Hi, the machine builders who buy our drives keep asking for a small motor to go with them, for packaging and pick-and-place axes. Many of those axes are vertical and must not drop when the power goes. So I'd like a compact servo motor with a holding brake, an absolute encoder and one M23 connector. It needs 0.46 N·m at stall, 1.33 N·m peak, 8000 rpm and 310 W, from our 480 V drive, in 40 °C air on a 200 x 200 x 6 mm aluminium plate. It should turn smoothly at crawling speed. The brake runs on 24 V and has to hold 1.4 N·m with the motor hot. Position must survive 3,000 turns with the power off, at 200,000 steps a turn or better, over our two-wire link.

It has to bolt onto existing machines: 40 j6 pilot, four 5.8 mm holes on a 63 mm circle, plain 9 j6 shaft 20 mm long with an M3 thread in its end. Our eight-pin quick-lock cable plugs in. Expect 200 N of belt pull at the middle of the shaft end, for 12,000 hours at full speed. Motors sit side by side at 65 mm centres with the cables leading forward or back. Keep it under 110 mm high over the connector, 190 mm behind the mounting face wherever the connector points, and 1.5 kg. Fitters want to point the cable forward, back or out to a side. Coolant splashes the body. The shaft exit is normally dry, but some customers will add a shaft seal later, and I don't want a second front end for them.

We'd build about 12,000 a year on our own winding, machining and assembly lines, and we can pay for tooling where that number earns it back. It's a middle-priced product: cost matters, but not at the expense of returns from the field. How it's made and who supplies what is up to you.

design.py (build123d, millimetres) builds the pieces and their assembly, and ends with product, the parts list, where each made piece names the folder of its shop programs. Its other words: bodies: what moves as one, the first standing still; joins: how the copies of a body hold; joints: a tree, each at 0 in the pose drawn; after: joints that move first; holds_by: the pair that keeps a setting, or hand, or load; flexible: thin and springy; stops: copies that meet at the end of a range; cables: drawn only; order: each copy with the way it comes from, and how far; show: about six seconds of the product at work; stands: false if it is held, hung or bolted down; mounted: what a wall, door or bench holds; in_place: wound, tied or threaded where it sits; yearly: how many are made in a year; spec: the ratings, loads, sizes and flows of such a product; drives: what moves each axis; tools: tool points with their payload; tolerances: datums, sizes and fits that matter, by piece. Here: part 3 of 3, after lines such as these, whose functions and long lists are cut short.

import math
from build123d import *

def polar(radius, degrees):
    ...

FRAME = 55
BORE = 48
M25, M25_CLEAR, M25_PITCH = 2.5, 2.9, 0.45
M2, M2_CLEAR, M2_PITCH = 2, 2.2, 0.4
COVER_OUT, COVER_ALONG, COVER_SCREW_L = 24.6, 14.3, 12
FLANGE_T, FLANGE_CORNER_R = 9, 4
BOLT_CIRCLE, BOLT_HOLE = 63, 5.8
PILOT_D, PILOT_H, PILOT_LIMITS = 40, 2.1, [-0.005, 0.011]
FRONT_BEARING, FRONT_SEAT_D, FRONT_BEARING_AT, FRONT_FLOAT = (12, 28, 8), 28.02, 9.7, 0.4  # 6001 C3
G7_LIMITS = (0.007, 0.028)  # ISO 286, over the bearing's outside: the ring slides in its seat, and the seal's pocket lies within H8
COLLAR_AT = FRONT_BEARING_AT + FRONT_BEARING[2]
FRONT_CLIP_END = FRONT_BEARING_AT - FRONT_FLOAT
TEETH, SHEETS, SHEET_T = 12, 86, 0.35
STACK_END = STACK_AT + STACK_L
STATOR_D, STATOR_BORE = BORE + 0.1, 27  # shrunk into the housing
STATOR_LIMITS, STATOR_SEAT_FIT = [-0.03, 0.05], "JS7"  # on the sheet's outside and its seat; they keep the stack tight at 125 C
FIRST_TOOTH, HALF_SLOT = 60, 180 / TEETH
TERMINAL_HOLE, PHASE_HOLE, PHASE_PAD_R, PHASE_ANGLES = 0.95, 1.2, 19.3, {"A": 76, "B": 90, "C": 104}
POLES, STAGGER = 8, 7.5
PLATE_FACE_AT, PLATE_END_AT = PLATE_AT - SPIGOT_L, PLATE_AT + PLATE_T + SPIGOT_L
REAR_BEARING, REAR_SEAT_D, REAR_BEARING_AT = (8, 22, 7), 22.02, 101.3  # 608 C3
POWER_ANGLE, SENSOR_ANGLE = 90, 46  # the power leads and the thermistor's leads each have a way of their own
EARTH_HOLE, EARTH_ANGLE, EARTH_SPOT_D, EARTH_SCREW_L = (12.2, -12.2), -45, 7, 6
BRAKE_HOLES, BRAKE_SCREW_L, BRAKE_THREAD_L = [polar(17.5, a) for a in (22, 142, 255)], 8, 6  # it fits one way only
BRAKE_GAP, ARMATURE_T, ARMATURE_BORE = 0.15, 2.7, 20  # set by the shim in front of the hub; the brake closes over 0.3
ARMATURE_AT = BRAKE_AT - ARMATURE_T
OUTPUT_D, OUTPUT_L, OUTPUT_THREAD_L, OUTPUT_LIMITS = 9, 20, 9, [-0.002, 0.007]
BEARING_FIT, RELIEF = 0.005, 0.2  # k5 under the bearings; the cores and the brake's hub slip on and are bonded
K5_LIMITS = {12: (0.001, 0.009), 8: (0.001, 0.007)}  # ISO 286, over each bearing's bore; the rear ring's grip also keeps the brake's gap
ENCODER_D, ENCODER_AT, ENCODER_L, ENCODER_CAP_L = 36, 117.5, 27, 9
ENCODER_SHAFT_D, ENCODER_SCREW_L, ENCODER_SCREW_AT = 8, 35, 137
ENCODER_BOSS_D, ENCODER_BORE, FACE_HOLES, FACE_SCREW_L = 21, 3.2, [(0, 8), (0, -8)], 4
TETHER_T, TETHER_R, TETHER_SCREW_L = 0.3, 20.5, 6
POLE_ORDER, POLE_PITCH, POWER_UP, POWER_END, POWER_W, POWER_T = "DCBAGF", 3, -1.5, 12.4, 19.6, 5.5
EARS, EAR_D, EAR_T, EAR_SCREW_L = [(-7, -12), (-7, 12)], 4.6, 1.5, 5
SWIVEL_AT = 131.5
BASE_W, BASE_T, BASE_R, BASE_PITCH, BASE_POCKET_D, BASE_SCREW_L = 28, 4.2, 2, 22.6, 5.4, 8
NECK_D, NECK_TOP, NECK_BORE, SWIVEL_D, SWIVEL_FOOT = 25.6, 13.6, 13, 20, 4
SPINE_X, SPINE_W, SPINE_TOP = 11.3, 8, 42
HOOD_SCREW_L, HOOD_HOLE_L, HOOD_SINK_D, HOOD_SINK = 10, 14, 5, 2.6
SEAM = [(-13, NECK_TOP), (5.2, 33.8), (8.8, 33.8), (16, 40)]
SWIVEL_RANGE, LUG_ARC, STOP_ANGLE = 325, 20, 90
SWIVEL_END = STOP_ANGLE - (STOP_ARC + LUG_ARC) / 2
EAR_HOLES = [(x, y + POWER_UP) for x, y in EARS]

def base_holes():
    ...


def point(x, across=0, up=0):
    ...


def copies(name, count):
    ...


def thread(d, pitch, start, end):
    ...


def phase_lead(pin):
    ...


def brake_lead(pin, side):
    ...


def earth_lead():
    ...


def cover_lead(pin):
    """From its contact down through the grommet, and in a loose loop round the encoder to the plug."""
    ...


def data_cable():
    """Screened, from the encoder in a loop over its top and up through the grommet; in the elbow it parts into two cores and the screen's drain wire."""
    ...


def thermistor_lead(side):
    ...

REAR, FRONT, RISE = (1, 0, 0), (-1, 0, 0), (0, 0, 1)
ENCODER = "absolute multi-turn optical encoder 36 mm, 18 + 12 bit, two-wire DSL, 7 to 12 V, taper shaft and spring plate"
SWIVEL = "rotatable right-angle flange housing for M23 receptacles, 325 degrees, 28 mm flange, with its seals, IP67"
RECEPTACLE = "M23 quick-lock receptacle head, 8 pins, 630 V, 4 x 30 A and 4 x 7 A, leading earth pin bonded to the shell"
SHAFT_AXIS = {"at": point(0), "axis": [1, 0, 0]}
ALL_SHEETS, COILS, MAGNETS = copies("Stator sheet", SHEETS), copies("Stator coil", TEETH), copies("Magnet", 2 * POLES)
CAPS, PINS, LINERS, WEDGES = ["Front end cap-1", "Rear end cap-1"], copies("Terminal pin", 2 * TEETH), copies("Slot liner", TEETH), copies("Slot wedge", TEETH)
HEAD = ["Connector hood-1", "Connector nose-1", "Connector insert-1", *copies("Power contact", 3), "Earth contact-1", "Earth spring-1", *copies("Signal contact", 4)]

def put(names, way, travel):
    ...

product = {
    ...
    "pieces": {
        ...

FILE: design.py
        "Cover screw": {"bought": f"ISO4762 M3x{COVER_SCREW_L}", "finish": "blackened steel"},
        "Brake screw": {"bought": f"ISO4762 M2.5x{BRAKE_SCREW_L}"},
        "Encoder screw": {"bought": f"ISO4762 M3x{ENCODER_SCREW_L}"},
        "Earth screw": {"bought": f"ISO4762 M3x{EARTH_SCREW_L}"},
        "Encoder face screw": {"bought": f"ISO4762 M2x{FACE_SCREW_L}"},
        "Socket screw": {"bought": f"ISO4762 M2x{EAR_SCREW_L}"},
        "Spring plate screw": {"bought": f"ISO4762 M2.5x{TETHER_SCREW_L}"},
        "Base screw": {"bought": f"ISO4762 M2.5x{BASE_SCREW_L}", "finish": "blackened steel"},
        "Hood screw": {"bought": f"ISO4762 M2.5x{HOOD_SCREW_L}", "finish": "blackened steel"},
        "Earth lug": {"bought": "bare ring terminal DIN 46234 3-1, M3, 0.5 to 1 mm2", "material": "copper", "finish": "tin", "grams": 0.6},
        "Earth washer": {"bought": "spring lock washer M3, DIN 127 B, 3.1 x 6.2 x 0.8", "material": "zinc steel", "finish": "zinc steel", "grams": 0.114},
        "Lead sleeving": {"bought": "silicone-coated glass sleeving, 3.5 mm bore, 2.5 kV, class H", "material": "glass fibre", "finish": "white plastic", "grams": 0.12, "flexible": True},
        "Sensor sleeving": {"bought": "silicone-coated glass sleeving, 1.5 mm bore, 2.5 kV, class H", "material": "glass fibre", "finish": "white plastic", "grams": 0.06, "flexible": True},
        "Grommet": {"bought": "silicone grommet for a 13 mm hole, 13 x 10, 6 mm panel", "material": "silicone", "finish": "black rubber", "grams": 0.9},
        "Power socket": {"bought": "keyed socket housing with ears and crimp pins, 6 poles, 3 mm pitch, 600 V 5 A, 125 C", "material": "PA6", "finish": "black plastic", "grams": 2},
        "Power plug": {"bought": "keyed latching plug with crimp contacts, 6 poles, 3 mm pitch, 600 V 5 A, 125 C", "material": "PA6", "finish": "black plastic", "grams": 2},
        "Encoder body": {"bought": ENCODER, "material": "aluminium", "finish": "aluminium", "grams": 61,
                         "threads": [*[thread(M2, M2_PITCH, (x, y, PLATE_END_AT + TETHER_T - ENCODER_AT), (x, y, FACE_SCREW_L)) for x, y in FACE_HOLES],
                                     *[thread(M2, M2_PITCH, (x, y, ENCODER_L), (x, y, ENCODER_L - EAR_SCREW_L)) for x, y in EAR_HOLES]]},
        "Encoder shaft": {"bought": ENCODER, "material": "stainless steel", "finish": "stainless steel", "grams": 8},
        "Encoder spring plate": {"bought": ENCODER, "material": "stainless spring steel 301", "finish": "stainless steel", "grams": 1.5},
        "Encoder plug": {"bought": "keyed crimp plug, 2 poles, 2 mm pitch", "material": "PA6", "finish": "white plastic", "grams": 0.1},
        "Connector base": {"bought": SWIVEL, "material": "zinc", "finish": "#1b1d24 paint", "grams": 28},
        "Connector elbow": {"bought": SWIVEL, "material": "zinc", "finish": "#1b1d24 paint", "grams": 38,
                            "threads": [thread(M25, M25_PITCH, (SPINE_X, 0, SEAM[2][1]), (SPINE_X, 0, SPINE_TOP - HOOD_HOLE_L))]},
        "Swivel ring": {"bought": SWIVEL, "material": "rubber FKM", "finish": "black rubber", "grams": 0.2},
        "Hood gasket": {"bought": SWIVEL, "material": "rubber FKM", "finish": "black rubber", "grams": 0.2},
        "Connector hood": {"bought": RECEPTACLE, "material": "zinc", "finish": "#1b1d24 paint", "grams": 38},
        "Connector nose": {"bought": RECEPTACLE, "material": "brass", "finish": "nickel", "grams": 18},
        "Connector insert": {"bought": RECEPTACLE, "material": "PA6-GF30 V0", "finish": "#8a2a1c plastic", "grams": 5},
        "Power contact": {"bought": RECEPTACLE, "material": "brass", "finish": "gold", "grams": 1},
        "Earth contact": {"bought": RECEPTACLE, "material": "brass", "finish": "gold", "grams": 1.2},
        "Earth spring": {"bought": RECEPTACLE, "material": "phosphor bronze", "finish": "tin", "grams": 0.1, "flexible": True},
        "Signal contact": {"bought": RECEPTACLE, "material": "brass", "finish": "gold", "grams": 0.4},
    },
    # The balls and seals of each bearing are drawn with its outer ring
    "bodies": {
        "frame": ["Front flange-1"],
        "rotor": ["Shaft-1", "Core key-1", "Hub key-1", *copies("Rotor core", 2), *MAGNETS, "Magnet wrap-1", "Front bearing inner-1", "Rear bearing inner-1",
                  "Shaft circlip-1", "Tail circlip-1", "Brake hub-1", "Brake shim-1", "Encoder shaft-1", "Encoder screw-1"],
        "armature": ["Brake armature-1"],
        "elbow": ["Connector elbow-1", "Swivel ring-1", "Hood gasket-1", *HEAD, "Hood screw-1"],
    },
    # Every screw but the earth screw has a thread-locking patch; M3 is tightened to 0.8 N m, M2.5 to 0.5 and M2 to 0.25
    "joins": [
        *[[a, b, "weld"] for a, b in zip(ALL_SHEETS, ALL_SHEETS[1:])],
        *[[name, "Housing-1", "press"] for name in ALL_SHEETS],  # a shrink fit, with the housing at 200 C
        ["Stator pin-1", "Housing-1", "press"],  # set with sealant
        *[[name, cap, "tie"] for name in COILS for cap in CAPS],
        *[[name, "Rear end cap-1", "press"] for name in PINS],
        *[[COILS[k // 2], name, "solder"] for k, name in enumerate(PINS)],
        *[[name, "Wiring board-1", "solder"] for name in PINS],
        ["Thermistor-1", COILS[-1], "glue"],
        *[[name, "Potting-1", "glue"] for name in (*CAPS, *LINERS, *WEDGES, *COILS, "Thermistor-1", "Wiring board-1", "Stator collar-1")],
        ["Rear bearing outer-1", "Rear plate-1", "glue"],
        *[[name, "Shaft-1", "press"] for name in ("Front bearing inner-1", "Rear bearing inner-1")],
        *[[name, "Shaft-1", "glue"] for name in (*copies("Rotor core", 2), "Brake hub-1")],  # retaining compound for 175 C, besides the keys
        *[[name, f"Rotor core-{k // POLES + 1}", "glue"] for k, name in enumerate(MAGNETS)],
        *[["Magnet wrap-1", name, "glue"] for name in MAGNETS],
        ["Front dowel-1", "Front flange-1", "press"], ["Rear dowel-1", "Rear plate-1", "press"],  # m6 in H7, a light drive fit between blind holes
        *[[name, "Encoder body-1", "press"] for name in copies("Encoder plug", 2)],
        ["Power plug-1", "Power socket-1", "snap"], ["Grommet-1", "Connector base-1", "snap"],
        ["Bore circlip-1", "Front flange-1", "snap"], ["Shaft circlip-1", "Shaft-1", "snap"],
        ["Rear bore circlip-1", "Rear plate-1", "snap"], ["Tail circlip-1", "Shaft-1", "snap"],
        ["Label-1", "Housing-1", "glue"],
    ],
    "joints": [
        {"name": "shaft", "type": "hinge", "on": "frame", "moves": "rotor", **SHAFT_AXIS, "after": {"brake": BRAKE_GAP}},
        {"name": "brake", "type": "slide", "on": "rotor", "moves": "armature", "at": point(ARMATURE_AT), "axis": [-1, 0, 0], "range": [0, BRAKE_GAP]},
        {"name": "swivel", "type": "hinge", "on": "frame", "moves": "elbow", "at": [SWIVEL_AT, 0, FRAME + NECK_TOP], "axis": [0, 0, 1],
         "range": [SWIVEL_END - SWIVEL_RANGE, SWIVEL_END], "holds_by": ["Swivel ring-1", "Connector base-1"]},
    ],
    "stops": [
        {"joint": "brake", "at": 0, "between": ["Brake armature-1", "Brake body-1"]},
        {"joint": "brake", "at": BRAKE_GAP, "between": ["Brake armature-1", "Brake hub-1"]},
        *[{"joint": "swivel", "at": end, "between": ["Connector elbow-1", "Connector base-1"]} for end in (SWIVEL_END - SWIVEL_RANGE, SWIVEL_END)],
    ],
    # Without current the brake's magnet pulls the armature onto the poles and holds 2 N m, or 1.6 at 100 C. At 24 V the coil cancels the magnet's field,
    # and the ring spring draws the armature back to the hub, so that wear does not hinder the release; the brake has no entry in drives
    # Four coils of 92 turns a phase, each with 0.123 mWb when hot, give 0.27 N m an ampere of crest current and 186 V between phases at 8000 rpm.
    # With the phases in the order A, B, C the shaft turns clockwise, seen from its end (IEC 60034-8), and the encoder counts up.
    "drives": [
        {"joint": "shaft", "by": ["Stator coil-1", "Magnet-1"], "rated": 0.46, "peak": 1.33, "speed": 8000 * 6, "brake": True},
    ],
    "tools": [{"on": "Shaft-1", "at": point(-OUTPUT_L / 2), "payload_kg": 20}],

    # All supplies come from the drive in its cabinet, through the one M23 connector; the drive also holds the fuses and the stop circuit, which takes away torque and drops the brake.
    #   Motor:      3 phases, to 480 V, 1.2 A rms at stall and 3.8 A at peak; pins A, B, C, 0.5 mm2 ETFE leads by way of the power plug to the wiring board, then four coils each to the star.
    #   Earth:      pin D, which its spring bonds to hood and elbow, and a 0.5 mm2 lead by way of the power plug to the lug on the rear plate; the base is screwed to the cover's bare pad.
    #   Brake:      24 V DC, 0.33 A, from the drive's brake relay and varistor; pins F (+) and G (-) by way of the power plug to the brake's coil, which needs that polarity.
    #   Encoder:    7 to 12 V, 0.15 A, on a screened twisted pair; pins E and H to the encoder's data plug, the screen to the earth spring.
    #   Thermistor: read by the encoder, through its own plug; its double-insulated leads have their own sleeving and window.
    # Nothing is tied between the plugs and the contacts. The loops round the encoder, 45 to 65 long, let the cover be drawn 45 back to reach the plugs,
    # and give the 5 that the swivel takes up at the far end of its range.
    "cables": [
        *[phase_lead(pin) for pin in PHASE_ANGLES], earth_lead(), brake_lead("F", 1), brake_lead("G", -1),
        *[cover_lead(pin) for pin in POLE_ORDER], *data_cable(), thermistor_lead(-1), thermistor_lead(1),
    ],
    "order": [
        {"group": "terminal cap", "steps": [{"put": ["Rear end cap-1"]}, put(PINS, REAR, 10)]},
        {"group": "stator", "steps": [
            {"put": ALL_SHEETS[:1]}, *[put(name, REAR, 5) for name in ALL_SHEETS[1:]],
            put("Front end cap-1", FRONT, 10), put("@terminal cap", REAR, 10), put(LINERS, FRONT, 45),
            {"put": COILS, "in_place": "wound"}, put(WEDGES, FRONT, 50), put("Thermistor-1", REAR, 10), put("Wiring board-1", REAR, 10),
            put("Stator collar-1", REAR, 15), {"put": ["Potting-1"], "in_place": "poured"}]},
        {"group": "rear end", "steps": [
            {"put": ["Rear plate-1"]}, put("Rear dowel-1", FRONT, 25), put("Frame O-ring-2", FRONT, 10), put("Frame O-ring-3", REAR, 10),
            put("Rear shim-1", FRONT, 15), put(["Rear bearing inner-1", "Rear bearing outer-1"], FRONT, 15), put("Rear bore circlip-1", FRONT, 10),
            put("Brake body-1", FRONT, 10), put(copies("Brake screw", 3), REAR, 25)]},
        {"group": "rotor", "steps": [
            {"put": ["Shaft-1"]}, put("Core key-1", RISE, 10), put("Rotor core-1", REAR, 95), put("Rotor core-2", REAR, 80),
            put(MAGNETS[:POLES], FRONT, 70), put(MAGNETS[POLES:], REAR, 80), {"put": ["Magnet wrap-1"], "in_place": "wound"},  # then magnetised and balanced
            put("Brake shim-1", REAR, 45), put("Hub key-1", RISE, 10), put(["Brake hub-1", "Brake armature-1"], REAR, 45),
            put("@rear end", REAR, 40), put("Tail circlip-1", REAR, 15)]},  # pressed on by the inner ring, in the open, where the brake's gap can be gauged
        {"group": "front end", "steps": [
            {"put": ["Front flange-1"]}, put("Front dowel-1", REAR, 15), put("Frame O-ring-1", REAR, 15),
            put("Front shim-1", FRONT, 25), put("Wave washer-1", FRONT, 25), put("Bearing O-ring-1", FRONT, 20)]},
        {"group": "encoder", "steps": [{"put": ["Encoder body-1", "Encoder shaft-1", "Encoder spring plate-1"]}, put(copies("Encoder face screw", 2), FRONT, 15)]},
        # The cover is wired on the bench: its leads are crimped at both ends, and their contacts latch into the insert and the two plugs.
        {"group": "swivel", "steps": [{"put": ["Connector base-1", "Swivel ring-1", "Connector elbow-1", "Hood gasket-1"]}, put("Grommet-1", (0, 0, -1), 12)]},
        {"group": "cover", "steps": [
            {"put": ["Rear cover-1"]}, put("Base O-ring-1", RISE, 10), put("@swivel", RISE, 10),
            # The elbow is swivelled aside to reach each of these screws
            *[{"put": [name], "path": [[0, 0, 9], [x, y, 0]]} for name, (x, y) in zip(copies("Base screw", 4), base_holes())],
            put(HEAD, (-1, 0, 1), 30), put("Hood screw-1", RISE, 15)]},
        {"put": ["Housing-1"]}, put("Stator pin-1", (0, 0, -1), 10), put("@stator", REAR, 85),
        put("@rotor", REAR, 125),  # between centres; the stator's sleeved leads are put through the windows first, and drawn up as the plate goes home
        {"put": ["Lead sleeving-1", "Sensor sleeving-1"], "in_place": "threaded"},
        put("@front end", FRONT, 45), put(copies("Tie screw", 4), FRONT, 130),
        put(["Front bearing inner-1", "Front bearing outer-1"], FRONT, 40),  # pressed by its inner ring, with the shaft's tail on an anvil
        put("Shaft circlip-1", FRONT, 35), put("Bore circlip-1", FRONT, 35),
        put("Earth lug-1", REAR, 10), put("Earth washer-1", REAR, 10), put("Earth screw-1", REAR, 15),
        put("@encoder", REAR, 15), put("Encoder screw-1", REAR, 50), put(copies("Spring plate screw", 2), REAR, 40),
        put("Encoder plug-1", (0, *(round(v, 3) for v in polar(1, SENSOR_ANGLE))), 20), put("Power socket-1", REAR, 10), put(copies("Socket screw", 2), REAR, 15),
        put("Encoder plug-2", (0, -1, 0), 20), put("Power plug-1", (0, 1, 0), 25), put("@cover", REAR, 45), put(copies("Cover screw", 4), REAR, 55), put("Label-1", RISE, 5),
    ],
    "tolerances": {
        "Stator sheet": {"features": [{"at": [*polar(STATOR_D / 2, FIRST_TOOTH), SHEET_T / 2], "size": STATOR_LIMITS}]},
        "Housing": {"features": [{"at": [BORE / 2, 0, STACK_END - FLANGE_T], "size": STATOR_SEAT_FIT}]},
        "Front flange": {"features": [{"at": [PILOT_D / 2, 0, -PILOT_H / 2], "size": PILOT_LIMITS},
                                      *[{"at": [FRONT_SEAT_D / 2, 0, z], "size": [round(FRONT_BEARING[1] + limit - FRONT_SEAT_D, 3) for limit in G7_LIMITS]}
                                        for z in (FRONT_CLIP_END / 2, FRONT_BEARING_AT, COLLAR_AT)]]},
        "Shaft": {"features": [{"at": [OUTPUT_D / 2, 0, -OUTPUT_L / 2], "size": OUTPUT_LIMITS},
                               *[{"at": [(bore + BEARING_FIT) / 2, 0, start + width / 2], "size": [round(limit - BEARING_FIT, 3) for limit in K5_LIMITS[bore]]}
                                 for (bore, _, width), start in ((FRONT_BEARING, FRONT_BEARING_AT), (REAR_BEARING, REAR_BEARING_AT))]]},
    },
    "show": [
        {"move": {"swivel": -180}, "seconds": 1.2},
        {"move": {"brake": BRAKE_GAP}, "seconds": 0.3},
        {"move": {"shaft": 1440}, "seconds": 2, "steady": True},
        {"move": {"shaft": 1080}, "seconds": 1},
        {"move": {"brake": 0}, "seconds": 0.3},
        {"move": {"swivel": 0}, "seconds": 1.2},
    ],
    "stands": False,
    "mounted": ["Front flange-1"],
    # At stall the winding's 43 W and the brake's 8 W leave through the resin, the shrink fit, the housing and the flange. On a mounting plate of 200 x 200 x 6,
    # in air of 40 C, the housing reaches 95 C and the winding 120 C; wire, paper, caps and resin are class H, and the high-Tg board bears 150 C.
    "spec": {"grams": 1350, "size": [175, FRAME, 97], "volts": 480, "watts": 310,
             "mates": [["Front flange-1", f"PCD {BOLT_CIRCLE}"], ["Shaft-1", "M3"]],
             "loads": [{"on": "Shaft-1", "newtons": 200, "way": [0, 0, -1], "at": point(-OUTPUT_L / 2)}, {"joint": "shaft", "newton_metres": 1.33}]},
}
